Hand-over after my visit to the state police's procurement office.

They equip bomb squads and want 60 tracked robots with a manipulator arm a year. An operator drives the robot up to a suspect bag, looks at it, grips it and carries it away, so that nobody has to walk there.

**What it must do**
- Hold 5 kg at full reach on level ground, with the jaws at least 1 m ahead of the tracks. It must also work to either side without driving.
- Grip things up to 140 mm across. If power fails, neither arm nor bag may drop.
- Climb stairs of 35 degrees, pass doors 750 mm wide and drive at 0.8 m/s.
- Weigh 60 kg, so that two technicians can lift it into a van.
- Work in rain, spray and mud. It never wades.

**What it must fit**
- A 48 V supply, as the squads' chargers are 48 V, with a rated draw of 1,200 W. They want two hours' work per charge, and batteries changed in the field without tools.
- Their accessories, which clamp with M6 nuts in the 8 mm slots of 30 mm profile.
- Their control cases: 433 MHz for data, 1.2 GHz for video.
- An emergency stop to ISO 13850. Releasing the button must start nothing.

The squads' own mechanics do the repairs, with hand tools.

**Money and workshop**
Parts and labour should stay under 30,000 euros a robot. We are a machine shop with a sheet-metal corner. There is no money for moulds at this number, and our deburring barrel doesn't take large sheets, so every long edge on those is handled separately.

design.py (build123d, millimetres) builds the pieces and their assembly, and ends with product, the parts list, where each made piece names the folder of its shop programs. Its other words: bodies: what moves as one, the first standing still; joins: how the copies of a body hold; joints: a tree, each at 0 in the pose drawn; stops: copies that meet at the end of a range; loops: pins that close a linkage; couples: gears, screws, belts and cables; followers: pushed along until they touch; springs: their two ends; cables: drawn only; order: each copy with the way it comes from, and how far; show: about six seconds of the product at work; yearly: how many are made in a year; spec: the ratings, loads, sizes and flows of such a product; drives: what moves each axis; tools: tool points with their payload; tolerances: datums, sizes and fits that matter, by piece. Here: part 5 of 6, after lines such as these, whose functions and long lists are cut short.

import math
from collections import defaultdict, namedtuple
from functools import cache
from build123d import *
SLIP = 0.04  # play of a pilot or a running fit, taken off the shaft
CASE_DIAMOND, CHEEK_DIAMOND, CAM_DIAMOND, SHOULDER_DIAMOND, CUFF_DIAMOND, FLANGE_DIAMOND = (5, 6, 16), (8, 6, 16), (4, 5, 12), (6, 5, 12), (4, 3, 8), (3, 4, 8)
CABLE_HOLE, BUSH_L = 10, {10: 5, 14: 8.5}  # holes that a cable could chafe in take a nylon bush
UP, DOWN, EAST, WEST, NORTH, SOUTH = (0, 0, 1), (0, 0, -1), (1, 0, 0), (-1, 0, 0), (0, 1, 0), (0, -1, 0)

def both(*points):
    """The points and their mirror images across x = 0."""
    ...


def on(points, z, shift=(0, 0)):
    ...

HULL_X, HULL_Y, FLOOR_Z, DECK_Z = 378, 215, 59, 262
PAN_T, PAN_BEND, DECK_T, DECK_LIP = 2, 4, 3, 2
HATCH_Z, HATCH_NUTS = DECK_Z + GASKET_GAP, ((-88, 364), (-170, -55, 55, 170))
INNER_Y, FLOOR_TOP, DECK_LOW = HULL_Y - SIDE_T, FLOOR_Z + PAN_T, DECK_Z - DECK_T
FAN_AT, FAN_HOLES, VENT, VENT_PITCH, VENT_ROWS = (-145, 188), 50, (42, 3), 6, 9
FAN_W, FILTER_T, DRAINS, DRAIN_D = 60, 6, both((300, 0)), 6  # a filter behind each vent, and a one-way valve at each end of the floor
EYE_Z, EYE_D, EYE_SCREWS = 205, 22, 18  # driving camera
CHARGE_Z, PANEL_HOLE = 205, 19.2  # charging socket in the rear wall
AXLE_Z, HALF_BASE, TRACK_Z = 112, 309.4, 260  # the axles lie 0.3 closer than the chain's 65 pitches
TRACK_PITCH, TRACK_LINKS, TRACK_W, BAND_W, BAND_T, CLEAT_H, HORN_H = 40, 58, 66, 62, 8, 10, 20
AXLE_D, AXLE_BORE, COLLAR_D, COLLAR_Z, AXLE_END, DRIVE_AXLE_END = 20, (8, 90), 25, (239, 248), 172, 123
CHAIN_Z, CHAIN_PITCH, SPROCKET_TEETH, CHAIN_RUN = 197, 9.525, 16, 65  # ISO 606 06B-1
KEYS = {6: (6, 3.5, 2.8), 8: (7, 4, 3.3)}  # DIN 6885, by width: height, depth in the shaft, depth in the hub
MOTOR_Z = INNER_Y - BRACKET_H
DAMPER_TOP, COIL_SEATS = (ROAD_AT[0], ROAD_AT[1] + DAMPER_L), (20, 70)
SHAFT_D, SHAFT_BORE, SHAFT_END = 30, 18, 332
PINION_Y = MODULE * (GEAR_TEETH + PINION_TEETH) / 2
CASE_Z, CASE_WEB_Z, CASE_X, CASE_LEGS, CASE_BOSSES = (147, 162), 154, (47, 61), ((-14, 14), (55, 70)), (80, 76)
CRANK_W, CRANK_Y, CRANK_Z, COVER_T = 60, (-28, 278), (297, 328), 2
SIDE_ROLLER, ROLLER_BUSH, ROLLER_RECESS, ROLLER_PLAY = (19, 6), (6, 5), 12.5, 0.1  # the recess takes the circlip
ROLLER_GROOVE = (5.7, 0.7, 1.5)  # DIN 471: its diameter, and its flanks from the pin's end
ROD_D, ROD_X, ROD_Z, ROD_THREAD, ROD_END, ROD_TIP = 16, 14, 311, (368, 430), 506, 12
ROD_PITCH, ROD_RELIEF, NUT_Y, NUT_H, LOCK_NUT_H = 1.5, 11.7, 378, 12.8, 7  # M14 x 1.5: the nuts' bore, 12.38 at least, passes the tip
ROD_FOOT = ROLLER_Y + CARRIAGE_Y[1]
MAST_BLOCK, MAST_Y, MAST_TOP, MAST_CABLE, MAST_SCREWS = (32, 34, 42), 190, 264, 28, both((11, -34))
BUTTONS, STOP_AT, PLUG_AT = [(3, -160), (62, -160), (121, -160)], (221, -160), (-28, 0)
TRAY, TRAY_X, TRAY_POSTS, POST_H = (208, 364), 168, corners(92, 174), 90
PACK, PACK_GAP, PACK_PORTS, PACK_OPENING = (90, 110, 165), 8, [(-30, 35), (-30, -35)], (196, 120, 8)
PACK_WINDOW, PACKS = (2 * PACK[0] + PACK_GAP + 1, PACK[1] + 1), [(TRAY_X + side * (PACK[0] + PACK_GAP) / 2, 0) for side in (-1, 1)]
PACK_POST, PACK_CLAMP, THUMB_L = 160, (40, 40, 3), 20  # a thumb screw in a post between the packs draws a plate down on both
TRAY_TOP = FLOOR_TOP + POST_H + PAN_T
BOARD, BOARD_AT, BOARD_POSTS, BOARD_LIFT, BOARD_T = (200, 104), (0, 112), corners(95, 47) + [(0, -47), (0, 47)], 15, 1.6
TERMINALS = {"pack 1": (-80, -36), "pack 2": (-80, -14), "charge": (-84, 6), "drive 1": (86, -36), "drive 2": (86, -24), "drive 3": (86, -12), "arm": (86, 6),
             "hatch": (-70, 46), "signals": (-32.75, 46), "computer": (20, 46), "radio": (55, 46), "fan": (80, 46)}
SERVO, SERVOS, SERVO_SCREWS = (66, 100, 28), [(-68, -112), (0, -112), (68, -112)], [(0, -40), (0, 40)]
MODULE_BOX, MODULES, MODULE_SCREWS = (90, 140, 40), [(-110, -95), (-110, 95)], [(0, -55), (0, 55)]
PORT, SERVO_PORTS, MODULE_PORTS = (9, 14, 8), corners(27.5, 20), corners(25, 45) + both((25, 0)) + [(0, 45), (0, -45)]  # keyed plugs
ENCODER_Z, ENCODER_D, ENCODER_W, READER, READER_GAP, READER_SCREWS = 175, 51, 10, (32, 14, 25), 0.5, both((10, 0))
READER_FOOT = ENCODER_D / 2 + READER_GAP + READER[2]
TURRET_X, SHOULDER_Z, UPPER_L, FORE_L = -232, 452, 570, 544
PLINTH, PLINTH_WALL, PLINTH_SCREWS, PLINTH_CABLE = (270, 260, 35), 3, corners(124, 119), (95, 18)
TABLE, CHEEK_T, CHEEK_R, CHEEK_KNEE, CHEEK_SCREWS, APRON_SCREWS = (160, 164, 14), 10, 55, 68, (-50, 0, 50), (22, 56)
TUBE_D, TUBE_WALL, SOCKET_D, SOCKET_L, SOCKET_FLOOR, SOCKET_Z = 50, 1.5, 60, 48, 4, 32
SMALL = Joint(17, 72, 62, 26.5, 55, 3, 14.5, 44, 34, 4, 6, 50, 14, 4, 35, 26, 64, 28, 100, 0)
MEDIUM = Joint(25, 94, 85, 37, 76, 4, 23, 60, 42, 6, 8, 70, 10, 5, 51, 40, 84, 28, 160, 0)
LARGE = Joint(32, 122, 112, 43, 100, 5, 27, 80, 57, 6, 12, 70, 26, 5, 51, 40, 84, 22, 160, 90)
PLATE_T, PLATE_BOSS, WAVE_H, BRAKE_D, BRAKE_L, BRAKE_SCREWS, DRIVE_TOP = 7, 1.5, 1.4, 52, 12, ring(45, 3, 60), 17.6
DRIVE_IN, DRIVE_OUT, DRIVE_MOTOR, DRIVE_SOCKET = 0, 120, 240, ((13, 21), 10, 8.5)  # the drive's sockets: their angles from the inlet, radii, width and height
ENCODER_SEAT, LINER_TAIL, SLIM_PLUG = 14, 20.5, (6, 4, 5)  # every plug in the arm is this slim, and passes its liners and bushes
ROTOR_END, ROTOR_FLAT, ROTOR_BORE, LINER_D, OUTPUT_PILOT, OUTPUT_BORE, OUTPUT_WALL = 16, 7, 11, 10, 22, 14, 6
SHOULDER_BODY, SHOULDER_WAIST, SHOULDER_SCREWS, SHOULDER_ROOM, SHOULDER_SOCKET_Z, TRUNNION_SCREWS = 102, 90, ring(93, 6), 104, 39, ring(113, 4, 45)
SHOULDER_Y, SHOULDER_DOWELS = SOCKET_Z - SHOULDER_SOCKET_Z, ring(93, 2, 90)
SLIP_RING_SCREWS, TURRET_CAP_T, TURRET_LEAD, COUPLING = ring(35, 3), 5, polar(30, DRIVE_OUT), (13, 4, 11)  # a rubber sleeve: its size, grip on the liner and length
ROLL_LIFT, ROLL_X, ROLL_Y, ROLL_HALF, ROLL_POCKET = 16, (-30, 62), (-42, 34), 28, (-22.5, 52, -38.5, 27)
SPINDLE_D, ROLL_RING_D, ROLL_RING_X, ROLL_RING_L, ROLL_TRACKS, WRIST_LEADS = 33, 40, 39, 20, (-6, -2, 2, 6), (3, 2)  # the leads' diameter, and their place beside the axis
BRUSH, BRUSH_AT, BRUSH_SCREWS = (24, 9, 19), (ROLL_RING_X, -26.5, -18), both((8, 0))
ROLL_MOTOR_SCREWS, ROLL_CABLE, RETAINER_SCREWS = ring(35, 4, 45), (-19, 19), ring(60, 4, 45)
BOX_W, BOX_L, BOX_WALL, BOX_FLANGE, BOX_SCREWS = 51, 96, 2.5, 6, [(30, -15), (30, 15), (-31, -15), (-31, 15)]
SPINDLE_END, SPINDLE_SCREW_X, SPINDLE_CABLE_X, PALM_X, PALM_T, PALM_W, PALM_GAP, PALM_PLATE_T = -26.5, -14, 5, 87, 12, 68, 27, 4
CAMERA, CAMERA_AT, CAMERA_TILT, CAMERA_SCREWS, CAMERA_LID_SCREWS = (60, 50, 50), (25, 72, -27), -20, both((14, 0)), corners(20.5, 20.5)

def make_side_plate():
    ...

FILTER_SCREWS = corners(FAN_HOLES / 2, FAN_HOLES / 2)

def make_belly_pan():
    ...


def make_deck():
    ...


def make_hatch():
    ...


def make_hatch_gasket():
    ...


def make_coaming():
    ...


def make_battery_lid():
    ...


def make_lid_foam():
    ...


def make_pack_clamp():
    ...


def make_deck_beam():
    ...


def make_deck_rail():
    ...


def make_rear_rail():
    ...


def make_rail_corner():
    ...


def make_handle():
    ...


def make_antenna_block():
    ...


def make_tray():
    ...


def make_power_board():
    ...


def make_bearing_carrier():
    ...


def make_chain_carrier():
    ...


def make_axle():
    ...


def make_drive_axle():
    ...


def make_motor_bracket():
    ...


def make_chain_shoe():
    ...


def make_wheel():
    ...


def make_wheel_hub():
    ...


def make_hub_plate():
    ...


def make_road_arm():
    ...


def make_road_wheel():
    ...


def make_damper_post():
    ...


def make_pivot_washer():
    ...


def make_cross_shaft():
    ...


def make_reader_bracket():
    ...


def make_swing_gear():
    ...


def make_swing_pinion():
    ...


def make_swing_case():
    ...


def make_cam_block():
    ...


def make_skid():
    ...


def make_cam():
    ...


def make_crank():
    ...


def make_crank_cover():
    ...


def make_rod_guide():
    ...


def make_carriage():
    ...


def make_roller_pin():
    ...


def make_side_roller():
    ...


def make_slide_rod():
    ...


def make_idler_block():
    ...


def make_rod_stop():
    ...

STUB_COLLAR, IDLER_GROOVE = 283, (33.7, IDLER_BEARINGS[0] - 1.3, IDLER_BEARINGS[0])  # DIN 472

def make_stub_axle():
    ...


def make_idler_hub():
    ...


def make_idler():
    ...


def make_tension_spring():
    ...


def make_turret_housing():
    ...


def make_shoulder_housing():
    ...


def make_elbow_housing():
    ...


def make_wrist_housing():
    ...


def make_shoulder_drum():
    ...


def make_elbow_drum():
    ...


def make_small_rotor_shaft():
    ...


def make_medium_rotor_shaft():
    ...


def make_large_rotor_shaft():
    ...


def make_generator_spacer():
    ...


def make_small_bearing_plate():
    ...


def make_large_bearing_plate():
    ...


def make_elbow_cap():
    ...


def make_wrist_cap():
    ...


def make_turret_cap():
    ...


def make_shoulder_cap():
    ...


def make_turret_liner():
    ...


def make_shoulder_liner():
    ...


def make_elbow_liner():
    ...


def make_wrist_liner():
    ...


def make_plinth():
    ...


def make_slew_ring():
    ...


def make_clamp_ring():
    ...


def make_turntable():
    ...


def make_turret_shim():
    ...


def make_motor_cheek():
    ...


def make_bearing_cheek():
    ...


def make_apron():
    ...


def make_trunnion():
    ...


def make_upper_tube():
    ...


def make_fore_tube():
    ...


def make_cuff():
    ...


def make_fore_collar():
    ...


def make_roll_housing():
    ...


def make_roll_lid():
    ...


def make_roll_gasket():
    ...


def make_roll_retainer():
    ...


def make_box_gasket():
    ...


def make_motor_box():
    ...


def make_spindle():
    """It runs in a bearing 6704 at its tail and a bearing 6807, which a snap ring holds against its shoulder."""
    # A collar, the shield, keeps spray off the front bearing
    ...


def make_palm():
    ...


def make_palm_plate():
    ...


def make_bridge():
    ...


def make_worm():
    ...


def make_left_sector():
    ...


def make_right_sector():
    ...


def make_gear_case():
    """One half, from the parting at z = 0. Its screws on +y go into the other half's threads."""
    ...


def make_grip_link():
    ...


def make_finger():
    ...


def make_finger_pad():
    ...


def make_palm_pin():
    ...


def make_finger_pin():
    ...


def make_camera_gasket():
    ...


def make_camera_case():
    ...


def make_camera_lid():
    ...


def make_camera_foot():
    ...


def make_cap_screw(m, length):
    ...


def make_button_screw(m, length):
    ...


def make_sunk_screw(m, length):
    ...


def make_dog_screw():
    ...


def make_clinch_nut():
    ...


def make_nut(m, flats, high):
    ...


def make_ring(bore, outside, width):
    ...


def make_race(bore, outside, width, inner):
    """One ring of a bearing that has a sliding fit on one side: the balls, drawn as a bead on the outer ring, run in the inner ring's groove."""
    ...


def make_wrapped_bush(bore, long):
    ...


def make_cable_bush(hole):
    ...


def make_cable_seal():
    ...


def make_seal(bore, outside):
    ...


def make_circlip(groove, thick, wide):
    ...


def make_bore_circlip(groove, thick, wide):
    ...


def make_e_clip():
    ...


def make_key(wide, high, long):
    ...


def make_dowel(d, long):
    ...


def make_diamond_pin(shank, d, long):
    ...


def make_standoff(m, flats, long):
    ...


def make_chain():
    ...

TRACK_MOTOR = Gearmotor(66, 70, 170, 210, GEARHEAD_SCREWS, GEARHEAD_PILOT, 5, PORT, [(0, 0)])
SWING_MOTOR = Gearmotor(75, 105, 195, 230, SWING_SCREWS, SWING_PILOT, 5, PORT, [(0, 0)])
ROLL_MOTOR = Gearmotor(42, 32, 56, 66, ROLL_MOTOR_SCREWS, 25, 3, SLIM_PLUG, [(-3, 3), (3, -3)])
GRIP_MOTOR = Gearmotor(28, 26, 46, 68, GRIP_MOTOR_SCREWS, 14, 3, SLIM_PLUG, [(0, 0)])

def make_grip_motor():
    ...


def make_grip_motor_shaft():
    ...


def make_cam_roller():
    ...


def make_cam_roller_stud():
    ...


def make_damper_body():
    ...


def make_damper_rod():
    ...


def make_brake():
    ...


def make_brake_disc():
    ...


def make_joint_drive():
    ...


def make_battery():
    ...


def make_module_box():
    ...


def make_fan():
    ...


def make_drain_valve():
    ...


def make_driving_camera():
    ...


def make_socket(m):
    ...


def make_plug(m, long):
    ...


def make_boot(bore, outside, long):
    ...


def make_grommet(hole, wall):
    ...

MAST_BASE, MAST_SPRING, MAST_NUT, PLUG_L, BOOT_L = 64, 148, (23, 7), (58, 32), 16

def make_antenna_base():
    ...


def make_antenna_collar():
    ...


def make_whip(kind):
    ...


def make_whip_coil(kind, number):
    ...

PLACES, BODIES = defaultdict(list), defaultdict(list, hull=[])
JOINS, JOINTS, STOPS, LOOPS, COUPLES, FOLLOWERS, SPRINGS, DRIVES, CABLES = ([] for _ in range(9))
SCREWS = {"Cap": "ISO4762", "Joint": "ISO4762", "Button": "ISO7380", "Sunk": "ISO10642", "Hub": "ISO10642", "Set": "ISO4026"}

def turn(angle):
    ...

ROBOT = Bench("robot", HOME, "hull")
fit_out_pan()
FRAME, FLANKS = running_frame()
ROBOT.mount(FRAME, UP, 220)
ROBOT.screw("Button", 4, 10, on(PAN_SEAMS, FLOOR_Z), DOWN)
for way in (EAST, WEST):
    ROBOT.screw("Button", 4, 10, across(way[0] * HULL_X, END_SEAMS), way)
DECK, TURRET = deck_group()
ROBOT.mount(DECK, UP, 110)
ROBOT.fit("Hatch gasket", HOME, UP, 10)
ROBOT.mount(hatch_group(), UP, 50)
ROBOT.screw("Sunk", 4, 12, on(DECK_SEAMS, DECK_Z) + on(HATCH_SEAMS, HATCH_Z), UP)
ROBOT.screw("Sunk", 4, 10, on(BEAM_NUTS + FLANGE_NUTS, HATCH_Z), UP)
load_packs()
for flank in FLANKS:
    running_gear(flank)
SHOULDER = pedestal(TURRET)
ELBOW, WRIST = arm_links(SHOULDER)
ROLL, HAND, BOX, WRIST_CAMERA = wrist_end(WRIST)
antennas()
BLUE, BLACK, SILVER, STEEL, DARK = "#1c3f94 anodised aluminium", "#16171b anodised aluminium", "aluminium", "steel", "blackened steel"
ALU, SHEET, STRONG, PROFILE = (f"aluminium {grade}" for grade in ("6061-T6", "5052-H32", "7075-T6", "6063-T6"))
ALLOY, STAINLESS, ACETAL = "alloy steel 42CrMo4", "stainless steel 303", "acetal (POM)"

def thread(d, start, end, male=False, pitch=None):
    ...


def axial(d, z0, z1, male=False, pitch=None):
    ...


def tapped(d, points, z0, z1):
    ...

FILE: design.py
MADE = {
    (STRONG, BLUE): ["Crank"],
    (ALU, BLUE): ["Side plate", "Hub plate", "Idler hub", "Idler block", "Shoulder housing", "Shoulder drum", "Elbow housing", "Elbow drum", "Elbow cap",
                  "Wrist housing", "Wrist cap", "Trunnion", "Coaming"],
    (SHEET, BLUE): ["Belly pan", "Deck", "Hatch", "Battery lid", "Crank cover"],
    (ALU, BLACK): ["Cam block", "Wheel hub", "Bearing carrier", "Chain carrier", "Damper post", "Rod stop", "Handle", "Antenna block", "Plinth", "Turntable", "Motor cheek",
                   "Bearing cheek", "Shoulder cap", "Upper tube", "Fore tube", "Cuff", "Fore collar", "Roll housing", "Palm", "Bridge", "Camera case"],
    (SHEET, BLACK): ["Apron", "Clamp ring", "Roll lid", "Roll retainer", "Camera lid", "Camera foot"],
    (STRONG, BLACK): ["Cam", "Road arm", "Spindle", "Palm plate", "Grip link", "Finger"],
    (ALU, SILVER): ["Motor bracket", "Swing case", "Slew ring", "Rod guide", "Carriage", "Rail corner", "Turret housing", "Turret cap", "Small bearing plate", "Large bearing plate",
                    "Turret liner", "Shoulder liner", "Elbow liner", "Wrist liner", "Generator spacer"],
    (SHEET, SILVER): ["Tray", "Pack clamp"],
    (PROFILE, SILVER): ["Deck rail", "Rear rail", "Deck beam", "Reader bracket"],
    (STRONG, SILVER): ["Cross shaft", "Slide rod", "Small rotor shaft", "Medium rotor shaft", "Large rotor shaft"],
    ("HDPE", "#141417 plastic"): ["Wheel", "Idler", "Skid", "Chain shoe"],
    (ACETAL, "#141417 plastic"): ["Road wheel", "Gear case"],
    (ALLOY, STEEL): ["Swing gear", "Swing pinion", "Pivot washer", "Worm"],
    (ALLOY, DARK): ["Axle", "Drive axle"],
    ("phosphor bronze", "bronze"): ["Left sector", "Right sector"],
    ("stainless steel 304", "stainless steel"): ["Turret shim"],
    (STAINLESS, "stainless steel"): ["Stub axle", "Palm pin", "Finger pin"],
    ("foam", "black foam"): ["Hatch gasket", "Lid foam", "Roll gasket", "Box gasket", "Camera gasket"],
    ("spring steel", DARK): ["Tension spring"],
    ("rubber", "black rubber"): ["Finger pad"],
    ("PA12", "#16171b paint"): ["Motor box"],
    ("FR4", "green"): ["Power board"],
    ("stainless steel 420", "stainless steel"): ["Roller pin", "Side roller"],  # bar as sold, 1.4021 QT800
}
PIECES = {name: {"folder": name.lower().replace(" ", "_"), "material": material, "finish": finish} for (material, finish), names in MADE.items() for name in names}
PIECES["Slide rod"]["threads"] = [axial(14, *(y - ROD_FOOT for y in ROD_THREAD), True, ROD_PITCH)]
PIECES["Stub axle"]["threads"] = [axial(10, CRANK_Z[0] + 3, CRANK_Z[0] + 16, True)]
PIECES["Idler block"]["threads"] = [axial(10, CRANK_Z[0], CRANK_Z[0] + 19)]


def buy(piece, name, finish, material, grams, *threads, **words):
    PIECES[piece] = {"bought": name, "finish": finish, "material": material, "grams": grams, **({"threads": list(threads)} if threads else {}), **words}


RACES = {"6002": (11, 19), "6003": (14, 25), "6004": (25, 44), "6005": (29, 51), "6803": (3, 5), "6805": (9, 13)}  # the sealed bearings' catalogue masses, shared between their rings
for piece in PLACES:
    kind, *rest = piece.split()
    if kind in SCREWS and "screw" in rest:
        PIECES[piece] = {"bought": f"{SCREWS[kind]} {rest[1]}", "finish": DARK if kind in ("Joint", "Hub") else "stainless steel"}
    elif kind == "Bearing" and rest[0] in RACES:
        PIECES[piece] = {"bought": f"BEARING {rest[0]}", "grams": RACES[rest[0]][rest[1] == "outer"]}
    elif kind == "Dowel":
        PIECES[piece] = {"bought": f"ISO2338 {rest[0]}"}
    elif kind == "Key":
        wide, long = map(int, rest[0].split("x"))
        buy(piece, f"shaft key DIN 6885 form A, {wide} x {KEYS[wide][0]} x {long}", STEEL, "steel C45", round(wide * KEYS[wide][0] * (long - 0.215 * wide) * 0.00785, 1))
PIECES.update({"Tension nut": {"bought": f"ISO4032 M14x{ROD_PITCH}", "finish": "stainless steel"}, "Lock nut": {"bought": f"ISO4035 M14x{ROD_PITCH}", "finish": "stainless steel"},
               "Beam nut": {"bought": "ISO4032 M4"}, "E-clip": {"bought": "DIN6799 5"}, "Clinch nut": {"bought": "CLINCH M4"},
               "O-ring 84": {"bought": "ORING 81.5x1.5"}, "O-ring 64": {"bought": "ORING 61.5x1.5"}, "O-ring 28": {"bought": "ORING 28x1.5"}, "O-ring 22": {"bought": "ORING 22x1.5"}})
for number, name, grams in ((6006, "ball bearing 6006-2RS, 30 x 55 x 13", (42, 74)), (6807, "ball bearing 6807-2RS, 35 x 47 x 7", (11, 17)),
                            (6909, "ball bearing 6909-2RS, 45 x 68 x 12", (50, 80)), (6704, "ball bearing 6704-2RS, 20 x 27 x 4", (2.4, 3.5)),
                            (708, "angular contact ball bearing 708A, 8 x 22 x 7", (4, 8))):
    for which, mass in zip(("inner", "outer"), grams):
        buy(f"Bearing {number} {which}", name, STEEL, "bearing steel 100Cr6", mass)
for which, grams in (("inner", 80), ("outer", 90)):
    buy(f"Slewing bearing {which}", "thin crossed roller bearing, sealed, 120 x 136 x 8", STEEL, "bearing steel 100Cr6", grams)
for which, grams in (("seat", 2), ("washer", 1.5)):
    buy(f"Thrust bearing {which}", "thrust ball bearing F6-14M, 6 x 14 x 5", STEEL, "bearing steel 100Cr6", grams)
buy("Stop pin", "hardened dowel pin 6 m6 x 35, steel, ISO 8734", STEEL, "bearing steel 100Cr6", 7.7)
for (shank, d, long), grams in ((CASE_DIAMOND, 2.5), (CHEEK_DIAMOND, 4.4), (CAM_DIAMOND, 1.2), (SHOULDER_DIAMOND, 2), (CUFF_DIAMOND, 0.5), (FLANGE_DIAMOND, 0.5)):
    buy(f"Diamond pin {shank}x{d}x{long}", f"diamond locating pin, hardened, shank {shank} p6 x {long // 2}, head {d - SLIP:g} x {long // 2}", STEEL, "bearing steel 100Cr6", grams)
buy("Bore circlip 32", "bore circlip DIN 472 32 x 1.2, groove 33.7 x 1.3", DARK, "spring steel", 2.3, flexible=True)
buy("Snap ring", "flat snap ring for a 35 shaft, 1.5 thick, groove 33.9 x 1.6", DARK, "spring steel", 3, flexible=True)
buy("Bore snap ring", "flat snap ring for a 26 bore, 1.2 thick, groove 26.8 x 1.3", DARK, "spring steel", 1.2, flexible=True)
buy("Liner bush", "plain bush 10 x 12 x 6, self-lubricating plastic", "yellow plastic", ACETAL, 0.3)
buy("Wave washer", "wave spring washer for bearing 6000, 25.6 x 21.4 x 0.3, 40 N", DARK, "spring steel", 0.4, flexible=True)
buy("Dog screw", "set screw with dog point ISO 4028 M6 x 8", DARK, "alloy steel 45H", 1, axial(6, 0, -5, True))
buy("Thumb screw", f"knurled thumb screw M4 x {THUMB_L}, with collar, head 16 x 9.5", "stainless steel", STAINLESS, 9.3, axial(4, 0, -THUMB_L, True))
for d, size, grams in ((6, "6 x 0.7, groove 5.7 x 0.8", 0.1), (15, "15 x 1, groove 14.3 x 1.1", 0.7), (20, "20 x 1.2, groove 19 x 1.3", 1.3), (30, "30 x 1.5, groove 28.6 x 1.6", 3.3)):
    buy(f"Circlip {d}", f"shaft circlip DIN 471 {size}", "zinc steel" if d == SHAFT_D else DARK, "spring steel", grams, flexible=True)
for d, size, grams in ((6, "6 x 8 x 5", 0.8), (10, "10 x 12 x 8", 2.1), (12, "12 x 14 x 15", 4.6), (16, "16 x 18 x 20", 8)):
    buy(f"Bush {d}", f"wrapped composite bush {size}", "bronze", "mild steel strip with sintered bronze and PTFE lining", grams)
for length, grams in ((10, 20), (20, 27), (40, 39)):
    buy(f"Shoulder screw {length}", f"shoulder screw 10 x {length}, M8, ISO 7379, 12.9", "zinc steel", "alloy steel 12.9", grams, axial(8, 0, -13, True))
for m, pitch, flats, thick, grams in ((12, 1, 14, 2, 1), (16, 1, 19, 2.5, 2.4), (19, 1, 22, 3, 3.8), (22, 1.5, 27, 3, 6.5)):
    buy(f"Panel nut M{m}", f"thin panel nut M{m}x{pitch}, hexagon {flats}, {thick} thick, brass", "nickel", "brass", grams, axial(m, 0, thick, pitch=pitch))
buy("Axle seal", "rotary shaft seal 25 x 42 x 7, type A, nbr", "black rubber", "rubber", 13)

buy("Shaft seal", "rotary shaft seal 30 x 47 x 7, type A, nbr", "black rubber", "rubber", 16)
buy("Grommet", "rubber grommet for a 12 mm hole, 12 x 8, 3 mm panel", "black rubber", "rubber", 1, flexible=True)
for d, grams in ((CABLE_HOLE, 0.2), (OUTPUT_BORE, 0.4)):
    buy(f"Cable bush {d}", f"barbed nylon cable bush {d} x {d - 2} x {BUSH_L[d]}", "black plastic", "PA6", grams)
buy("Cable seal", "split rubber cable seal for a 14 mm hole", "black rubber", "rubber", 1.5)
buy("Wrist seal", "split rubber cable seal for a 14 mm hole, two leads of 3 mm", "black rubber", "rubber", 1.5)
buy("Slip ring coupling", "stepped rubber sleeve 10 to 8, 13 x 11", "black rubber", "rubber", 1)
buy("Socket cap", "rubber weather cap for a 22 mm flange", "black rubber", "rubber", 2)
buy("Drain valve", "rubber duckbill drain valve for a 6 mm hole, 2 mm panel", "black rubber", "rubber", 0.4, flexible=True)
buy("Vent filter", "fan filter 60 x 60 x 6 with a water-repellent mat, IP54", "black plastic", "ABS", 9)
buy("Slot nut", "T-slot nut for 30 mm profile, slot 8, M6, slide-in, steel", "zinc steel", "mild steel", 8, axial(6, 1.5, -4.5))
buy("Board post", "brass standoff M3 x 15, tapped through", "brass", "brass", 2.6, axial(3, 0, BOARD_LIFT))
buy("Tray post", "aluminium standoff M5 x 90, tapped both ends", SILVER, ALU, 10, axial(5, 0, 15), axial(5, POST_H, POST_H - 15))
buy("Pack post", f"aluminium standoff M4 x {PACK_POST}, tapped both ends", SILVER, ALU, 17, axial(4, 0, 15), axial(4, PACK_POST, PACK_POST - 15))
buy("Bolt sleeve", "round spacer M6 x 12, bore 6.2, outside 10, stainless steel", "stainless steel", STAINLESS, 4.6)
buy("Sprocket", "sprocket 06B-1, 16 teeth, bore 20, keyway 6", STEEL, "steel C45", 165, thread(6, (18.5, 0, -12), (12.8, 0, -12)))
buy("Chain", f"roller chain 06B-1, simplex, {2 * CHAIN_RUN + SPROCKET_TEETH} pitches", DARK, "steel C45", 570)
buy("Track", f"rubber track {TRACK_W} x {TRACK_PITCH} x {TRACK_LINKS}, aramid cord, with cleats and guide horns", "black rubber", "rubber", 1900)
for piece, grams, threads in (("Cam roller", 10, ()), ("Cam roller stud", 19, (axial(8, 8, 20, True),))):
    buy(piece, "cam follower KR19 PP, needle bearing, stud M8", STEEL, "bearing steel 100Cr6", grams, *threads)
for piece, finish, material, grams in (("Damper body", "chrome", ALU, 48), ("Damper rod", "chrome", "steel C45", 32), ("Damper spring", DARK, "spring steel", 26)):
    buy(piece, "coil-over damper 100 mm, stroke 14, spring 26 x 3, free length 58, 13 N/mm", finish, material, grams)
for piece, moving, name, g, grams in (
        ("Track motor", "output", "planetary gear motor, brushless 48 V 300 W, 32:1, hollow shaft 20, with brake and encoder", TRACK_MOTOR, (2450, 150)),
        ("Swing motor", "shaft", "planetary gear motor, brushless 48 V 200 W, 300:1, hollow shaft 20, with slip clutch, brake and encoder", SWING_MOTOR, (2650, 200)),
        ("Roll motor", "shaft", "planetary gear motor, brushless 48 V 30 W, 250:1, keyed shaft, with brake, battery-free multi-turn absolute encoder and CAN driver", ROLL_MOTOR, (390, 30)),
        ("Grip motor", "shaft", "planetary gear motor, brushless 48 V 25 W, 100:1, with spring-applied brake 0.05 N m, encoder and CAN driver", GRIP_MOTOR, (220, 7))):
    buy(piece, name, BLACK, ALU, grams[0], *tapped(g.m, g.screws, 0, -2.2 * g.m))
    buy(f"{piece} {moving}", name, STEEL, ALLOY, grams[1])
for j, torque, motor, reducer in ((SMALL, 0.42, (114, 49), (240, 180, 40)), (MEDIUM, 0.75, (195, 72), (620, 490, 90)), (LARGE, 1.6, (355, 160), (1230, 990, 180))):
    name = f"frameless brushless motor 48 V, {j.stator} x {j.stack}, bore {j.rotor}, {torque} N m, potted, with Hall sensors"
    buy(f"Stator {j.stator}x{j.stack}", name, "copper", "laminated silicon steel", motor[0])
    buy(f"Rotor {j.stator}x{j.stack}", name, "nickel", "steel ring with neodymium magnets", motor[1])
    name = f"strain wave reducer, flat hollow unit, size {j.size}, {j.ratio}:1, with sealed crossed roller bearing"
    buy(f"Reducer {j.size} housing", name, DARK, ALLOY, reducer[0])
    buy(f"Reducer {j.size} output", name, STEEL, ALLOY, reducer[1], *tapped(j.flange_screw, j.flange_screws, j.length, j.length - 2 * j.flange_screw))
    buy(f"Reducer {j.size} generator", name, STEEL, ALLOY, reducer[2])
for piece, finish, grams in (("Brake", "zinc steel", 105), ("Brake disc", DARK, 14)):
    buy(piece, "spring-applied flat brake 1.3 N m, 48 V 6 W, bore 16, 52 x 12", finish, "mild steel S235", grams)
buy("Encoder ring", "magnetic encoder ring 28, bore 14, absolute", DARK, "mild steel S235", 7)
buy("Output encoder ring", "magnetic encoder ring 22, bore 10, absolute", DARK, "mild steel S235", 4)
buy("Joint drive", "ring servo drive 48 V 10 A, 20 A peak, CAN, with two encoder readers, brake output and a fused 3 A output", "green", "FR4", 28)
for piece, finish, grams in (("Swing encoder ring", DARK, 95), ("Swing encoder reader", "black plastic", 30)):
    buy(piece, "magnetic encoder ring and reader 51, bore 30, absolute", finish, "mild steel S235", grams, *(tapped(4, READER_SCREWS, 0, 9) if "reader" in piece else ()))
for piece, grams in (("Slip ring", 26), ("Slip ring rotor", 6)):
    buy(piece, "capsule slip ring 22 mm, 2 x 10 A and 6 signal ways", "black plastic", "PC", grams)
for piece, grams in (("Roll slip ring", 22), ("Roll brushes", 7)):
    buy(piece, "separate slip ring with brush block, bore 33, 40 x 20, 4 ways of 3 A, gold on gold", "black plastic", "PC", grams)
buy("Battery", "lithium-ion pack 48 V 10 Ah with handle, protection board, thermistor, paralleling switch and CAN", "black plastic", "ABS", 2500)
buy("Servo drive", "servo drive 48 V 15 A, CAN, with encoder input and brake output", BLACK, ALU, 220, *tapped(4, SERVO_SCREWS, 0, 9))
buy("Computer", "embedded computer 5 V 8 W with CAN, 4 outputs, 5 analogue inputs, tilt, heading and satellite sensors", SILVER, ALU, 380, *tapped(4, MODULE_SCREWS, 0, 9))
buy("Radio", "data and video radio 12 V 8 W", SILVER, ALU, 340, *tapped(4, MODULE_SCREWS, 0, 9))
buy("Fan", "fan 12 V 1.5 W, 60 x 60 x 15, with M4 inserts", "black plastic", "PBT-GF30", 40, *tapped(4, FILTER_SCREWS, 0, 15))
buy("Driving camera", "wide-angle USB camera 5 V 1 W", BLACK, ALU, 60, *tapped(4, both((EYE_SCREWS, 0)), 0, -9))
buy("Wrist camera", "camera module 48 V 1 W, lens barrel M16x1", "black plastic", ALU, 35, axial(16, 0, 7, True, 1))
for piece, action in (("Push button", "latching"), ("Reset button", "momentary")):
    buy(piece, f"panel push button 19 mm, {action}, 5 A, with weather cap", "stainless steel", "stainless steel 304", 32, axial(19, 0, -16, True, 1))
for piece, finish, grams, threads in (("Stop button", "yellow plastic", 40, (axial(22, 0, -14, True, 1.5),)), ("Stop button head", "red plastic", 9, ())):
    buy(piece, "emergency stop button 22 mm, low 31 mm head, twist release, 2 NC", finish, "PA6", grams, *threads)
for where, m, ways, finish, grams in (("Deck", 19, "2 x 15 A and 6 signal ways", "stainless steel", (22, 55)), ("Camera", 12, "4 ways", "nickel", (7, 9))):
    buy(f"{where} socket", f"push-pull panel socket M{m}x1, keyed, {ways}", "nickel", "brass", grams[0], axial(m, 0, -12, True, 1))
    buy(f"{where} plug", f"push-pull cable plug for the M{m} socket, keyed, {ways}", finish, "brass", grams[1])
buy("Camera plug boot", PIECES["Camera plug"]["bought"], "black rubber", "rubber", 1)
buy("Charge socket", "push-pull panel socket M19x1, keyed for the charger, touch-proof, 2 x 10 A", "nickel", "brass", 22, axial(19, 0, -12, True, 1))
for kind, band in (("Data", "433 MHz"), ("Video", "1.2 GHz")):
    name = f"whip antenna {band} on a spring base, stud M12"
    buy(f"{kind} antenna base", name, "black plastic", "brass", 60, axial(12, 0, -13, True))
    buy(f"{kind} antenna collar", name, "nickel", "brass", 10)
    buy(f"{kind} whip", name, "stainless steel", "stainless steel 304", 110)
    for k in (1, 2):
        buy(f"{kind} coil {k}", name, "black plastic", "ABS", 8)


# ---- Cables: two loops lie outside, at the plinth and the wrist camera
def cable(d, *stations):
    CABLES.append({"d": d, "finish": "black rubber", "through": list(stations)})


def lay(d, *corners):
    """Straight from corner to corner, each (bench, x, y, z), with bends of three diameters' radius."""
    spots = [Vector(*bench.point(*p)) for bench, *p in corners]
    ways = [(b - a).normalized() for a, b in zip(spots, spots[1:])]
    stations = [(corners[0][0], spots[0], ways[0])]
    for (bench, *_), spot, before, after in zip(corners[1:], spots[1:], ways, ways[1:]):
        reach = 3 * d * math.tan(math.radians(before.get_angle(after)) / 2)
        stations += [(bench, spot - before * reach, before), (bench, spot + after * reach, after)] if reach > 0.5 else [(bench, spot, before + after)]
    stations.append((corners[-1][0], spots[-1], ways[-1]))
    apart = [stations[0]] + [b for a, b in zip(stations, stations[1:]) if (b[1] - a[1]).length > 0.5]
    cable(d, *[ROBOT.station(tuple(spot), tuple(way), bench.body) for bench, spot, way in apart])


def hull_cable(d, *points):
    lay(d, *[(ROBOT, *p) for p in points])


def arch(d, start, end, z, *between):
    """Up from one plug, along at the height z, and on into another."""
    hull_cable(d, start, *[(*p, z)[:3] for p in (start[:2], *between, end[:2])], end)


def terminal(name, along=0):
    x, y = TERMINALS[name]
    return TRAY_X + BOARD_AT[0] + x + along, BOARD_AT[1] + y, TRAY_TOP + BOARD_LIFT + BOARD_T + 6


def pack_port(pack, port, along=0):
    (x, y), (dx, dy) = PACKS[pack], PACK_PORTS[port]
    return x + dx + along, y + dy, FLOOR_TOP + PACK[2] + PORT[2]


def servo_port(drive_number, port):
    (x, y), (dx, dy) = SERVOS[drive_number], SERVO_PORTS[port]
    return TRAY_X + x + dx, y + dy, TRAY_TOP + SERVO[2] + PORT[2]


def module_port(module, port):
    (x, y), (dx, dy) = MODULES[module], MODULE_PORTS[port]
    return x + dx, y + dy, FLOOR_TOP + MODULE_BOX[2] + PORT[2]


def wire_power():
    for k in range(2):
        for along, z in ((-3.6, 248), (3.6, 253)):
            arch(4.5, pack_port(k, 0, along), terminal(f"pack {k + 1}", along), z)
    charge = terminal("charge")
    hull_cable(6, (HULL_X - 12, 0, CHARGE_Z), *on([(340, 0), (340, 136), (125, 136), charge[:2]], CHARGE_Z), charge)
    for k in range(3):
        start, end = terminal(f"drive {k + 1}"), servo_port(2 - k, 2)
        arch(7, start, end, 211 + 9 * k, (306, start[1]), (306, end[1]))
    tail, swing_tail, swing_z = TRACK_MOTOR.tail + PORT[2] - MOTOR_Z, SWING_MOTOR.tail + PORT[2] - CASE_Z[0], AXLE_Z + PINION_Y
    near, swing, far = servo_port(2, 0), servo_port(1, 1), servo_port(0, 1)
    hull_cable(8, (HALF_BASE, tail, AXLE_Z), (HALF_BASE, 90, AXLE_Z), (HALF_BASE, 90, 165), (284, -40, 165), (284, -40, 215), (*near[:2], 215), near)
    hull_cable(8, (-HALF_BASE, -tail, AXLE_Z), (-HALF_BASE, -118, AXLE_Z), *on([(-HALF_BASE, -118), (-40, -118), far[:2]], 218), far)
    hull_cable(8, (0, swing_tail, swing_z), (0, 118, swing_z), *on([(0, 118), (55, 60), (55, swing[1]), swing[:2]], 228), swing)
    arch(6, terminal("arm"), (*PLUG_AT, HATCH_Z - 12), 218, (70, terminal("arm")[1]))
    arch(4, terminal("computer"), module_port(0, 4), 204, (150, 176), (-60, 176), (-60, -60))
    arch(3, terminal("radio"), module_port(1, 1), 211, (185, 176), (module_port(1, 1)[0], 176))
    fan = terminal("fan")
    hull_cable(2.5, fan, *on([fan[:2], (350, fan[1]), (350, -80), (362, -100), (362, FAN_AT[0] + FAN_W / 2)], 196))


def wire_signals():
    arch(5, terminal("signals"), module_port(0, 6), 196, (100, 176), (-60, 176), (-60, 0))
    for k in range(2):
        arch(3, servo_port(k, 0), servo_port(k + 1, 3), 199)
    arch(3, pack_port(1, 1), servo_port(2, 1), 246)
    arch(3, pack_port(0, 1), module_port(0, 7), 246)
    start, end = servo_port(0, 3), module_port(0, 2)
    hull_cable(3, start, (*start[:2], 200), (52, -125, 200), (52, -125, 84), (-50, -125, 84), (-50, -125, 125), (*end[:2], 125), end)
    arch(3, module_port(0, 1), module_port(1, 3), 125)
    arch(3, module_port(0, 0), (PLUG_AT[0] - 5, PLUG_AT[1] - 3, HATCH_Z - 12), 235)
    end = module_port(0, 3)
    hull_cable(3, *on([(-READER[0] / 2, ENCODER_Z), (-50, ENCODER_Z)], AXLE_Z + READER_FOOT - 12), *on([(-50, 140), (-50, -108), (-105, -118), end[:2]], 135), end)
    end = module_port(0, 5)
    hull_cable(3, *on([(PAN_T + 28 - HULL_X, 0), (-325, 0), (-300, -70), end[:2]], EYE_Z), end)
    mast, low = HULL_X + MAST_BLOCK[0] / 2 + 1, MAST_TOP - MAST_CABLE - 0.5
    arch(4, module_port(1, 0), (mast, MAST_Y, MAST_TOP - 13), low, (-20, MAST_Y))
    start = module_port(1, 4)
    hull_cable(4, start, *on([start[:2], (-20, 140), (335, 140)], 246), *on([(335, -MAST_Y), (mast, -MAST_Y)], low), (mast, -MAST_Y, MAST_TOP - 13))
    slopes = ([(48, -125), (25, -140)], [(52, -118), (58, -142)], [(56, -118), (90, -145)], [(60, -112), (140, -145), (185, -152)])
    for k, (at, depth, (*high, low)) in enumerate(zip(BUTTONS + [STOP_AT], (34, 34, 34, 42), slopes)):  # one plug serves all the hatch's buttons
        start = terminal("hatch", 6 * k - 9)
        hull_cable(3, start, *on([start[:2], (high[0][0], 120), *high], 240), *on([low, at], HATCH_Z - depth - 10), (*at, HATCH_Z - depth))


HARNESS = ((1.8, -2.1), (2.2, 0), (1.8, 2.1))  # each core's diameter and place: two of 1 mm2 in PTFE, and one screened lead for CAN and video
MOTOR_LEADS = ((1.8, -3), (1.8, -1), (1.8, 1), (2, 3))  # three phases of 1 mm2 in PTFE, and the Hall sensors' lead
LANE_R, LANE_Z = 27.9, -24.2  # past the brake, and behind the drive


def to_socket(joint, angle, side):
    """Along the brake and into one of the drive's sockets."""
    bench = joint.rear.view(turn(angle))
    return [(bench, LANE_R, side, LANE_Z), (bench, DRIVE_SOCKET[0][1], side, LANE_Z)]


def into_joint(joint, side):
    """From the hole in the wall."""
    return [(joint.rear, LANE_R, side, joint.j.cable_z - joint.j.brake_z), *to_socket(joint, DRIVE_IN, side)]


def into_liner(joint, side, past=0):
    """From the drive's second socket; a thick lead runs so far past the axis before it turns in."""
    bench = joint.rear.view(turn(DRIVE_OUT))
    return [(bench, DRIVE_SOCKET[0][0], side, LANE_Z), (bench, -past, side, LANE_Z), (bench, -past, side, -10)]


def wire_arm():
    table, floor, wall = TURRET.output, MEDIUM.end - TURRET_CAP_T, TURRET_X + PLINTH[0] / 2
    tail, top, z = floor - 28, HATCH_Z + PLUG_L[0], DECK_Z + PLINTH_CABLE[1]
    hull_cable(7, (*PLUG_AT, top), (*PLUG_AT, top + 23), (wall + 25, 0, top + 23), (wall + 25, 0, z), (TURRET_X + PLINTH_CABLE[0], 0, z),
               (TURRET_X + PLINTH_CABLE[0], 0, DECK_Z + tail - 23), (TURRET_X, 0, DECK_Z + tail - 23), (TURRET_X, 0, DECK_Z + tail))
    branch, lead, rise = TURRET.view(turn(DRIVE_OUT)), math.hypot(*TURRET_LEAD), MEDIUM.length + TABLE[2] + 25
    for d, side in HARNESS:
        lay(d, (branch, 8, side, tail), (branch, 8, side, tail - 8), (branch, lead, side, tail - 8), (TURRET.rear.view(turn(DRIVE_OUT)), lead, side, LANE_Z), to_socket(TURRET, DRIVE_OUT, side)[1])
        lay(d, (table, side, 0, floor + 7.5), (table, side, 0, rise), (table, side, SHOULDER_Y + LARGE.cable_z, rise), *into_joint(SHOULDER, -side))
        for source, target, socket_z in ((SHOULDER, ELBOW, SHOULDER_SOCKET_Z), (ELBOW, WRIST, SOCKET_Z)):
            link, j, way_in = source.output, source.j, target.j.drum / 2 + 25
            over = j.length + OUTPUT_WALL + 7.5  # clear of the flange's screw heads
            lay(d, *into_liner(source, -side), (link, 0, side, j.length - 10), (link, 0, side, over), (link, j.drum / 2 + 20, side, over), (link, j.drum / 2 + 120, side, socket_z),
                (target, way_in + 110, side, -SOCKET_Z), (target, way_in, side, target.j.cable_z), *into_joint(target, side))
    for joint in (TURRET, SHOULDER, ELBOW, WRIST):
        bench, start = joint.rear.view(turn(DRIVE_MOTOR)), min(joint.j.stator / 2 - 2.7, LANE_R + 1)
        for d, side in MOTOR_LEADS:
            lay(d, (bench, start, side, PLATE_T + 1.5), (bench, LANE_R, side, 1.5), *to_socket(joint, DRIVE_MOTOR, side))
        lay(1.5, (joint.rear, -22.5, 12, -BRAKE_L), (joint.rear, -22.5, 12, BOARD_T - DRIVE_TOP))


def wire_wrist():
    """These leads of 0.35 mm2 lie behind the 3 A fuse of the wrist's drive."""
    low, (y, z), rear = OUTPUT_WALL - ROLL_HALF, ROLL_CABLE, ROLL_X[0] - ROLL_MOTOR.tail - SLIM_PLUG[2]
    (first, second), plug = ROLL_MOTOR.sockets, PALM_X - GRIP_MOTOR.tail - SLIM_PLUG[2]
    (d, side), brushes, lane = WRIST_LEADS, BRUSH_AT[0] - BRUSH[0] / 2, SPINDLE_D / 2 + 1.5
    lay(d, *into_liner(WRIST, -side, 1), *[(ROLL, *p) for p in ((-side, -ROLL_LIFT, low - 12), (-side, -ROLL_LIFT, low + 3), (-side, -24, -2), (-side, -21, z), (ROLL_POCKET[0] + 4, y, z),
                                                            (rear - 9, y, z), (rear - 9, *first), (rear, *first))])
    lay(d, (ROLL, rear, *second), (ROLL, ROLL_X[0] - BOX_L + 12, *second))
    # The grip motor's lead ends at the brushes; the slip ring's four cores turn with the spindle, 3 clear of the pocket's floor
    lay(d, *into_liner(WRIST, side, 1), *[(ROLL, *p) for p in ((side, -ROLL_LIFT, low - 12), *on([(side, -ROLL_LIFT), (14, BRUSH_AT[1]), (brushes, BRUSH_AT[1])], low + 9))])
    for core in (-1.8, -0.6, 0.6, 1.8):
        lay(1.2, *[(HAND, *p) for p in on([(ROLL_RING_X - ROLL_RING_L / 2, lane), (SPINDLE_CABLE_X, lane), (SPINDLE_CABLE_X, 0), (plug, 0)], core)])
    start, end = BOX_L + PLUG_L[1] + BOOT_L, CAMERA[0] / 2 + PLUG_L[1] + BOOT_L
    cable(5, BOX.station((0, 0, start), UP), BOX.station((32, 0, start + 20), EAST), BOX.station((78, 10, start - 44), (0.3, 0.2, -1)), WRIST_CAMERA.station((0, 0, -end), UP))
    lay(3, (WRIST_CAMERA, 1, 0, 12 - CAMERA[0] / 2), (WRIST_CAMERA, 1, 0, CAMERA[0] / 2 - 32))


wire_power()
wire_signals()
wire_arm()
wire_wrist()

if __name__ == "__main__":
    assembly = Compound(children=[
        PLACES["Belly pan"][0] * make_belly_pan(),  # Belly pan-1
        *[place * make_rear_rail() for place in PLACES["Rear rail"]],  # Rear rail
        *[place * make_antenna_block() for place in PLACES["Antenna block"]],  # Antenna block
        PLACES["Handle"][0] * make_handle(),  # Handle-1
        PLACES["Tray"][0] * make_tray(),  # Tray-1
        PLACES["Power board"][0] * make_power_board(),  # Power board-1
        *[place * make_side_plate() for place in PLACES["Side plate"]],  # Side plate
        *[place * make_road_arm() for place in PLACES["Road arm"]],  # Road arm
        *[place * make_pivot_washer() for place in PLACES["Pivot washer"]],  # Pivot washer
        *[place * make_damper_post() for place in PLACES["Damper post"]],  # Damper post
        *[place * make_road_wheel() for place in PLACES["Road wheel"]],  # Road wheel
        *[place * make_cam_block() for place in PLACES["Cam block"]],  # Cam block
        *[place * make_cam() for place in PLACES["Cam"]],  # Cam
        *[place * make_skid() for place in PLACES["Skid"]],  # Skid
        *[place * make_chain_carrier() for place in PLACES["Chain carrier"]],  # Chain carrier
        *[place * make_axle() for place in PLACES["Axle"]],  # Axle
        *[place * make_bearing_carrier() for place in PLACES["Bearing carrier"]],  # Bearing carrier
        *[place * make_drive_axle() for place in PLACES["Drive axle"]],  # Drive axle
        *[place * make_motor_bracket() for place in PLACES["Motor bracket"]],  # Motor bracket
        PLACES["Cross shaft"][0] * make_cross_shaft(),  # Cross shaft-1
        PLACES["Swing gear"][0] * make_swing_gear(),  # Swing gear-1
        PLACES["Swing case"][0] * make_swing_case(),  # Swing case-1
        PLACES["Swing pinion"][0] * make_swing_pinion(),  # Swing pinion-1
        PLACES["Deck"][0] * make_deck(),  # Deck-1
        *[place * make_deck_beam() for place in PLACES["Deck beam"]],  # Deck beam
        PLACES["Turret housing"][0] * make_turret_housing(),  # Turret housing-1
        *[place * make_medium_rotor_shaft() for place in PLACES["Medium rotor shaft"]],  # Medium rotor shaft
        *[place * make_large_bearing_plate() for place in PLACES["Large bearing plate"]],  # Large bearing plate
        PLACES["Turret liner"][0] * make_turret_liner(),  # Turret liner-1
        PLACES["Turret cap"][0] * make_turret_cap(),  # Turret cap-1
        PLACES["Plinth"][0] * make_plinth(),  # Plinth-1
        PLACES["Slew ring"][0] * make_slew_ring(),  # Slew ring-1
        PLACES["Clamp ring"][0] * make_clamp_ring(),  # Clamp ring-1
        PLACES["Hatch gasket"][0] * make_hatch_gasket(),  # Hatch gasket-1
        PLACES["Hatch"][0] * make_hatch(),  # Hatch-1
        *[place * make_deck_rail() for place in PLACES["Deck rail"]],  # Deck rail
        *[place * make_rail_corner() for place in PLACES["Rail corner"]],  # Rail corner
        PLACES["Battery lid"][0] * make_battery_lid(),  # Battery lid-1
        PLACES["Lid foam"][0] * make_lid_foam(),  # Lid foam-1
        *[place * make_wheel_hub() for place in PLACES["Wheel hub"]],  # Wheel hub
        *[place * make_wheel() for place in PLACES["Wheel"]],  # Wheel
        *[place * make_hub_plate() for place in PLACES["Hub plate"]],  # Hub plate
        *[place * make_crank() for place in PLACES["Crank"]],  # Crank
        *[place * make_rod_guide() for place in PLACES["Rod guide"]],  # Rod guide
        *[place * make_carriage() for place in PLACES["Carriage"]],  # Carriage
        *[place * make_roller_pin() for place in PLACES["Roller pin"]],  # Roller pin
        *[place * make_side_roller() for place in PLACES["Side roller"]],  # Side roller
        *[place * make_slide_rod() for place in PLACES["Slide rod"]],  # Slide rod
        *[place * make_crank_cover() for place in PLACES["Crank cover"]],  # Crank cover
        *[place * make_tension_spring() for place in PLACES["Tension spring"]],  # Tension spring
        *[place * make_idler_hub() for place in PLACES["Idler hub"]],  # Idler hub
        *[place * make_stub_axle() for place in PLACES["Stub axle"]],  # Stub axle
        *[place * make_idler() for place in PLACES["Idler"]],  # Idler
        *[place * make_idler_block() for place in PLACES["Idler block"]],  # Idler block
        *[place * make_rod_stop() for place in PLACES["Rod stop"]],  # Rod stop
        PLACES["Turntable"][0] * make_turntable(),  # Turntable-1
        PLACES["Shoulder housing"][0] * make_shoulder_housing(),  # Shoulder housing-1
        PLACES["Large rotor shaft"][0] * make_large_rotor_shaft(),  # Large rotor shaft-1
        PLACES["Shoulder liner"][0] * make_shoulder_liner(),  # Shoulder liner-1
        PLACES["Shoulder drum"][0] * make_shoulder_drum(),  # Shoulder drum-1
        PLACES["Trunnion"][0] * make_trunnion(),  # Trunnion-1
        PLACES["Motor cheek"][0] * make_motor_cheek(),  # Motor cheek-1
        PLACES["Bearing cheek"][0] * make_bearing_cheek(),  # Bearing cheek-1
        *[place * make_apron() for place in PLACES["Apron"]],  # Apron
        PLACES["Upper tube"][0] * make_upper_tube(),  # Upper tube-1
        PLACES["Elbow housing"][0] * make_elbow_housing(),  # Elbow housing-1
        PLACES["Elbow liner"][0] * make_elbow_liner(),  # Elbow liner-1
        PLACES["Elbow drum"][0] * make_elbow_drum(),  # Elbow drum-1
        PLACES["Wrist housing"][0] * make_wrist_housing(),  # Wrist housing-1
        PLACES["Small rotor shaft"][0] * make_small_rotor_shaft(),  # Small rotor shaft-1
        PLACES["Small bearing plate"][0] * make_small_bearing_plate(),  # Small bearing plate-1
        PLACES["Wrist liner"][0] * make_wrist_liner(),  # Wrist liner-1
        PLACES["Cuff"][0] * make_cuff(),  # Cuff-1
        PLACES["Fore tube"][0] * make_fore_tube(),  # Fore tube-1
        PLACES["Fore collar"][0] * make_fore_collar(),  # Fore collar-1
        PLACES["Roll housing"][0] * make_roll_housing(),  # Roll housing-1
        PLACES["Spindle"][0] * make_spindle(),  # Spindle-1
        PLACES["Roll retainer"][0] * make_roll_retainer(),  # Roll retainer-1
        PLACES["Palm"][0] * make_palm(),  # Palm-1
        PLACES["Worm"][0] * make_worm(),  # Worm-1
        PLACES["Bridge"][0] * make_bridge(),  # Bridge-1
        *[place * make_palm_plate() for place in PLACES["Palm plate"]],  # Palm plate
        *[place * make_grip_link() for place in PLACES["Grip link"]],  # Grip link
        PLACES["Left sector"][0] * make_left_sector(),  # Left sector-1
        *[place * make_finger() for place in PLACES["Finger"]],  # Finger
        *[place * make_finger_pad() for place in PLACES["Finger pad"]],  # Finger pad
        *[place * make_palm_pin() for place in PLACES["Palm pin"]],  # Palm pin
        *[place * make_finger_pin() for place in PLACES["Finger pin"]],  # Finger pin
        PLACES["Right sector"][0] * make_right_sector(),  # Right sector-1
        PLACES["Roll lid"][0] * make_roll_lid(),  # Roll lid-1
        PLACES["Motor box"][0] * make_motor_box(),  # Motor box-1
        PLACES["Camera case"][0] * make_camera_case(),  # Camera case-1
        PLACES["Camera lid"][0] * make_camera_lid(),  # Camera lid-1
        PLACES["Camera foot"][0] * make_camera_foot(),  # Camera foot-1
        PLACES["Shoulder cap"][0] * make_shoulder_cap(),  # Shoulder cap-1
        *[place * make_elbow_cap() for place in PLACES["Elbow cap"]],  # Elbow cap

        PLACES["Wrist cap"][0] * make_wrist_cap(),  # Wrist cap-1
        *[place * make_chain_shoe() for place in PLACES["Chain shoe"]],  # Chain shoe
        PLACES["Reader bracket"][0] * make_reader_bracket(),  # Reader bracket-1
        PLACES["Coaming"][0] * make_coaming(),  # Coaming-1
        PLACES["Pack clamp"][0] * make_pack_clamp(),  # Pack clamp-1
        *[place * make_generator_spacer() for place in PLACES["Generator spacer"]],  # Generator spacer
        PLACES["Turret shim"][0] * make_turret_shim(),  # Turret shim-1
        *[place * make_gear_case() for place in PLACES["Gear case"]],  # Gear case
        PLACES["Roll gasket"][0] * make_roll_gasket(),  # Roll gasket-1
        PLACES["Box gasket"][0] * make_box_gasket(),  # Box gasket-1
        PLACES["Camera gasket"][0] * make_camera_gasket(),  # Camera gasket-1
        *[place * make_seal(COLLAR_D, 42) for place in PLACES["Axle seal"]],  # Axle seal
        *[place * make_battery() for place in PLACES["Battery"]],  # Battery
        *[place * make_nut(4, 7, 3.2) for place in PLACES["Beam nut"]],  # Beam nut
        *[place * make_ring(15, 20.4, 9) for place in PLACES["Bearing 6002 inner"]],  # Bearing 6002 inner
        *[place * make_ring(20.5, 32, 9) for place in PLACES["Bearing 6002 outer"]],  # Bearing 6002 outer
        PLACES["Bearing 6003 inner"][0] * make_ring(17, 22.8, 10),  # Bearing 6003 inner-1
        PLACES["Bearing 6003 outer"][0] * make_ring(22.9, 35, 10),  # Bearing 6003 outer-1
        *[place * make_ring(20, 27, 12) for place in PLACES["Bearing 6004 inner"]],  # Bearing 6004 inner
        *[place * make_ring(27.1, 42, 12) for place in PLACES["Bearing 6004 outer"]],  # Bearing 6004 outer
        PLACES["Bearing 6005 inner"][0] * make_ring(25, 32, 12),  # Bearing 6005 inner-1
        PLACES["Bearing 6005 outer"][0] * make_ring(32.1, 47, 12),  # Bearing 6005 outer-1
        *[place * make_race(30, 55, 13, inner=True) for place in PLACES["Bearing 6006 inner"]],  # Bearing 6006 inner
        *[place * make_race(30, 55, 13, inner=False) for place in PLACES["Bearing 6006 outer"]],  # Bearing 6006 outer
        PLACES["Bearing 6704 inner"][0] * make_ring(20, 22.6, 4),  # Bearing 6704 inner-1
        PLACES["Bearing 6704 outer"][0] * make_ring(22.7, 27, 4),  # Bearing 6704 outer-1
        *[place * make_race(17, 26, 5, inner=True) for place in PLACES["Bearing 6803 inner"]],  # Bearing 6803 inner
        *[place * make_race(17, 26, 5, inner=False) for place in PLACES["Bearing 6803 outer"]],  # Bearing 6803 outer
        PLACES["Bearing 6805 inner"][0] * make_ring(25, 28.8, 7),  # Bearing 6805 inner-1
        PLACES["Bearing 6805 outer"][0] * make_ring(28.9, 37, 7),  # Bearing 6805 outer-1
        PLACES["Bearing 6807 inner"][0] * make_ring(35, 38.6, 7),  # Bearing 6807 inner-1
        PLACES["Bearing 6807 outer"][0] * make_ring(38.7, 47, 7),  # Bearing 6807 outer-1
        PLACES["Bearing 6909 inner"][0] * make_ring(45, 53, 12),  # Bearing 6909 inner-1
        PLACES["Bearing 6909 outer"][0] * make_ring(53.1, 68, 12),  # Bearing 6909 outer-1
        PLACES["Bearing 708 inner"][0] * make_ring(8, 12.5, 7),  # Bearing 708 inner-1
        PLACES["Bearing 708 outer"][0] * make_ring(12.6, 22, 7),  # Bearing 708 outer-1
        *[place * make_standoff(3, 5.5, BOARD_LIFT) for place in PLACES["Board post"]],  # Board post
        *[place * make_ring(6.2, 10, 12) for place in PLACES["Bolt sleeve"]],  # Bolt sleeve
        *[place * make_bore_circlip(IDLER_GROOVE[0], 1.2, 3.2) for place in PLACES["Bore circlip 32"]],  # Bore circlip 32
        *[place * make_brake() for place in PLACES["Brake"]],  # Brake
        *[place * make_brake_disc() for place in PLACES["Brake disc"]],  # Brake disc
        *[place * make_wrapped_bush(10, 8) for place in PLACES["Bush 10"]],  # Bush 10
        *[place * make_wrapped_bush(12, 15) for place in PLACES["Bush 12"]],  # Bush 12
        *[place * make_wrapped_bush(16, 20) for place in PLACES["Bush 16"]],  # Bush 16
        *[place * make_wrapped_bush(*ROLLER_BUSH) for place in PLACES["Bush 6"]],  # Bush 6
        *[place * make_button_screw(3, 12) for place in PLACES["Button screw M3x12"]],  # Button screw M3x12
        *[place * make_button_screw(3, 8) for place in PLACES["Button screw M3x8"]],  # Button screw M3x8
        *[place * make_button_screw(4, 10) for place in PLACES["Button screw M4x10"]],  # Button screw M4x10
        *[place * make_button_screw(4, 12) for place in PLACES["Button screw M4x12"]],  # Button screw M4x12
        *[place * make_button_screw(4, 16) for place in PLACES["Button screw M4x16"]],  # Button screw M4x16
        *[place * make_button_screw(5, 12) for place in PLACES["Button screw M5x12"]],  # Button screw M5x12
        *[place * make_button_screw(6, 10) for place in PLACES["Button screw M6x10"]],  # Button screw M6x10
        *[place * make_button_screw(6, 16) for place in PLACES["Button screw M6x16"]],  # Button screw M6x16
        *[place * make_button_screw(6, 8) for place in PLACES["Button screw M6x8"]],  # Button screw M6x8
        *[place * make_cable_bush(10) for place in PLACES["Cable bush 10"]],  # Cable bush 10
        *[place * make_cable_bush(14) for place in PLACES["Cable bush 14"]],  # Cable bush 14
        PLACES["Cable seal"][0] * make_cable_seal(),  # Cable seal-1
        *[place * make_cam_roller() for place in PLACES["Cam roller"]],  # Cam roller
        *[place * make_cam_roller_stud() for place in PLACES["Cam roller stud"]],  # Cam roller stud
        *[place * make_plug(12, PLUG_L[1]) for place in PLACES["Camera plug"]],  # Camera plug
        *[place * make_boot(5, 10, BOOT_L) for place in PLACES["Camera plug boot"]],  # Camera plug boot
        *[place * make_socket(12) for place in PLACES["Camera socket"]],  # Camera socket
        *[place * make_cap_screw(3, 12) for place in PLACES["Cap screw M3x12"]],  # Cap screw M3x12
        *[place * make_cap_screw(3, 25) for place in PLACES["Cap screw M3x25"]],  # Cap screw M3x25
        *[place * make_cap_screw(3, 8) for place in PLACES["Cap screw M3x8"]],  # Cap screw M3x8
        *[place * make_cap_screw(4, 12) for place in PLACES["Cap screw M4x12"]],  # Cap screw M4x12
        *[place * make_cap_screw(5, 12) for place in PLACES["Cap screw M5x12"]],  # Cap screw M5x12
        *[place * make_cap_screw(5, 20) for place in PLACES["Cap screw M5x20"]],  # Cap screw M5x20
        *[place * make_cap_screw(6, 16) for place in PLACES["Cap screw M6x16"]],  # Cap screw M6x16
        *[place * make_cap_screw(6, 20) for place in PLACES["Cap screw M6x20"]],  # Cap screw M6x20
        *[place * make_cap_screw(6, 50) for place in PLACES["Cap screw M6x50"]],  # Cap screw M6x50
        *[place * make_cap_screw(6, 60) for place in PLACES["Cap screw M6x60"]],  # Cap screw M6x60
        *[place * make_chain() for place in PLACES["Chain"]],  # Chain
        PLACES["Charge socket"][0] * make_socket(19),  # Charge socket-1
        *[place * make_circlip(14.3, 1, 2.2) for place in PLACES["Circlip 15"]],  # Circlip 15
        *[place * make_circlip(19, 1.2, 2.6) for place in PLACES["Circlip 20"]],  # Circlip 20
        *[place * make_circlip(28.6, 1.5, 3.5) for place in PLACES["Circlip 30"]],  # Circlip 30
        *[place * make_circlip(ROLLER_GROOVE[0], 0.7, 1.3) for place in PLACES["Circlip 6"]],  # Circlip 6
        *[place * make_clinch_nut() for place in PLACES["Clinch nut"]],  # Clinch nut
        PLACES["Computer"][0] * make_module_box(),  # Computer-1
        *[place * make_damper_body() for place in PLACES["Damper body"]],  # Damper body
        *[place * make_damper_rod() for place in PLACES["Damper rod"]],  # Damper rod
        *[place * make_ring(20, 26, COIL_SEATS[1] - COIL_SEATS[0]) for place in PLACES["Damper spring"]],  # Damper spring
        PLACES["Data antenna base"][0] * make_antenna_base(),  # Data antenna base-1
        PLACES["Data antenna collar"][0] * make_antenna_collar(),  # Data antenna collar-1
        PLACES["Data coil 1"][0] * make_whip_coil("Data", 1),  # Data coil 1-1
        PLACES["Data coil 2"][0] * make_whip_coil("Data", 2),  # Data coil 2-1
        PLACES["Data whip"][0] * make_whip("Data"),  # Data whip-1
        PLACES["Deck plug"][0] * make_plug(19, PLUG_L[0]),  # Deck plug-1
        PLACES["Deck socket"][0] * make_socket(19),  # Deck socket-1
        *[place * make_diamond_pin(*FLANGE_DIAMOND) for place in PLACES["Diamond pin 3x4x8"]],  # Diamond pin 3x4x8
        PLACES["Diamond pin 4x3x8"][0] * make_diamond_pin(*CUFF_DIAMOND),  # Diamond pin 4x3x8-1
        *[place * make_diamond_pin(*CAM_DIAMOND) for place in PLACES["Diamond pin 4x5x12"]],  # Diamond pin 4x5x12
        PLACES["Diamond pin 5x6x16"][0] * make_diamond_pin(*CASE_DIAMOND),  # Diamond pin 5x6x16-1
        PLACES["Diamond pin 6x5x12"][0] * make_diamond_pin(*SHOULDER_DIAMOND),  # Diamond pin 6x5x12-1
        *[place * make_diamond_pin(*CHEEK_DIAMOND) for place in PLACES["Diamond pin 8x6x16"]],  # Diamond pin 8x6x16
        *[place * make_dog_screw() for place in PLACES["Dog screw"]],  # Dog screw
        PLACES["Dowel 3x8"][0] * make_dowel(3, 8),  # Dowel 3x8-1
        *[place * make_dowel(4, 20) for place in PLACES["Dowel 4x20"]],  # Dowel 4x20
        PLACES["Dowel 4x8"][0] * make_dowel(4, 8),  # Dowel 4x8-1
        *[place * make_dowel(5, 12) for place in PLACES["Dowel 5x12"]],  # Dowel 5x12
        *[place * make_dowel(5, 26) for place in PLACES["Dowel 5x26"]],  # Dowel 5x26
        *[place * make_dowel(6, 16) for place in PLACES["Dowel 6x16"]],  # Dowel 6x16
        *[place * make_drain_valve() for place in PLACES["Drain valve"]],  # Drain valve
        PLACES["Driving camera"][0] * make_driving_camera(),  # Driving camera-1
        *[place * make_e_clip() for place in PLACES["E-clip"]],  # E-clip
        *[place * make_ring(ENCODER_SEAT, 28, 2.5) for place in PLACES["Encoder ring"]],  # Encoder ring
        PLACES["Fan"][0] * make_fan(),  # Fan-1
        PLACES["Grip motor"][0] * make_grip_motor(),  # Grip motor-1
        PLACES["Grip motor shaft"][0] * make_grip_motor_shaft(),  # Grip motor shaft-1
        PLACES["Grommet"][0] * make_grommet(12, PLINTH_WALL),  # Grommet-1
        *[place * make_sunk_screw(4, 12) for place in PLACES["Hub screw M4x12"]],  # Hub screw M4x12
        *[place * make_sunk_screw(5, 35) for place in PLACES["Hub screw M5x35"]],  # Hub screw M5x35
        *[place * make_joint_drive() for place in PLACES["Joint drive"]],  # Joint drive
        *[place * make_cap_screw(3, 20) for place in PLACES["Joint screw M3x20"]],  # Joint screw M3x20
        *[place * make_cap_screw(4, 16) for place in PLACES["Joint screw M4x16"]],  # Joint screw M4x16
        *[place * make_cap_screw(4, 30) for place in PLACES["Joint screw M4x30"]],  # Joint screw M4x30
        *[place * make_cap_screw(5, 16) for place in PLACES["Joint screw M5x16"]],  # Joint screw M5x16
        *[place * make_cap_screw(5, 20) for place in PLACES["Joint screw M5x20"]],  # Joint screw M5x20
        *[place * make_cap_screw(5, 35) for place in PLACES["Joint screw M5x35"]],  # Joint screw M5x35
        *[place * make_cap_screw(6, 16) for place in PLACES["Joint screw M6x16"]],  # Joint screw M6x16
        *[place * make_cap_screw(6, 60) for place in PLACES["Joint screw M6x60"]],  # Joint screw M6x60
        *[place * make_key(6, 6, 20) for place in PLACES["Key 6x20"]],  # Key 6x20
        *[place * make_key(6, 6, 28) for place in PLACES["Key 6x28"]],  # Key 6x28
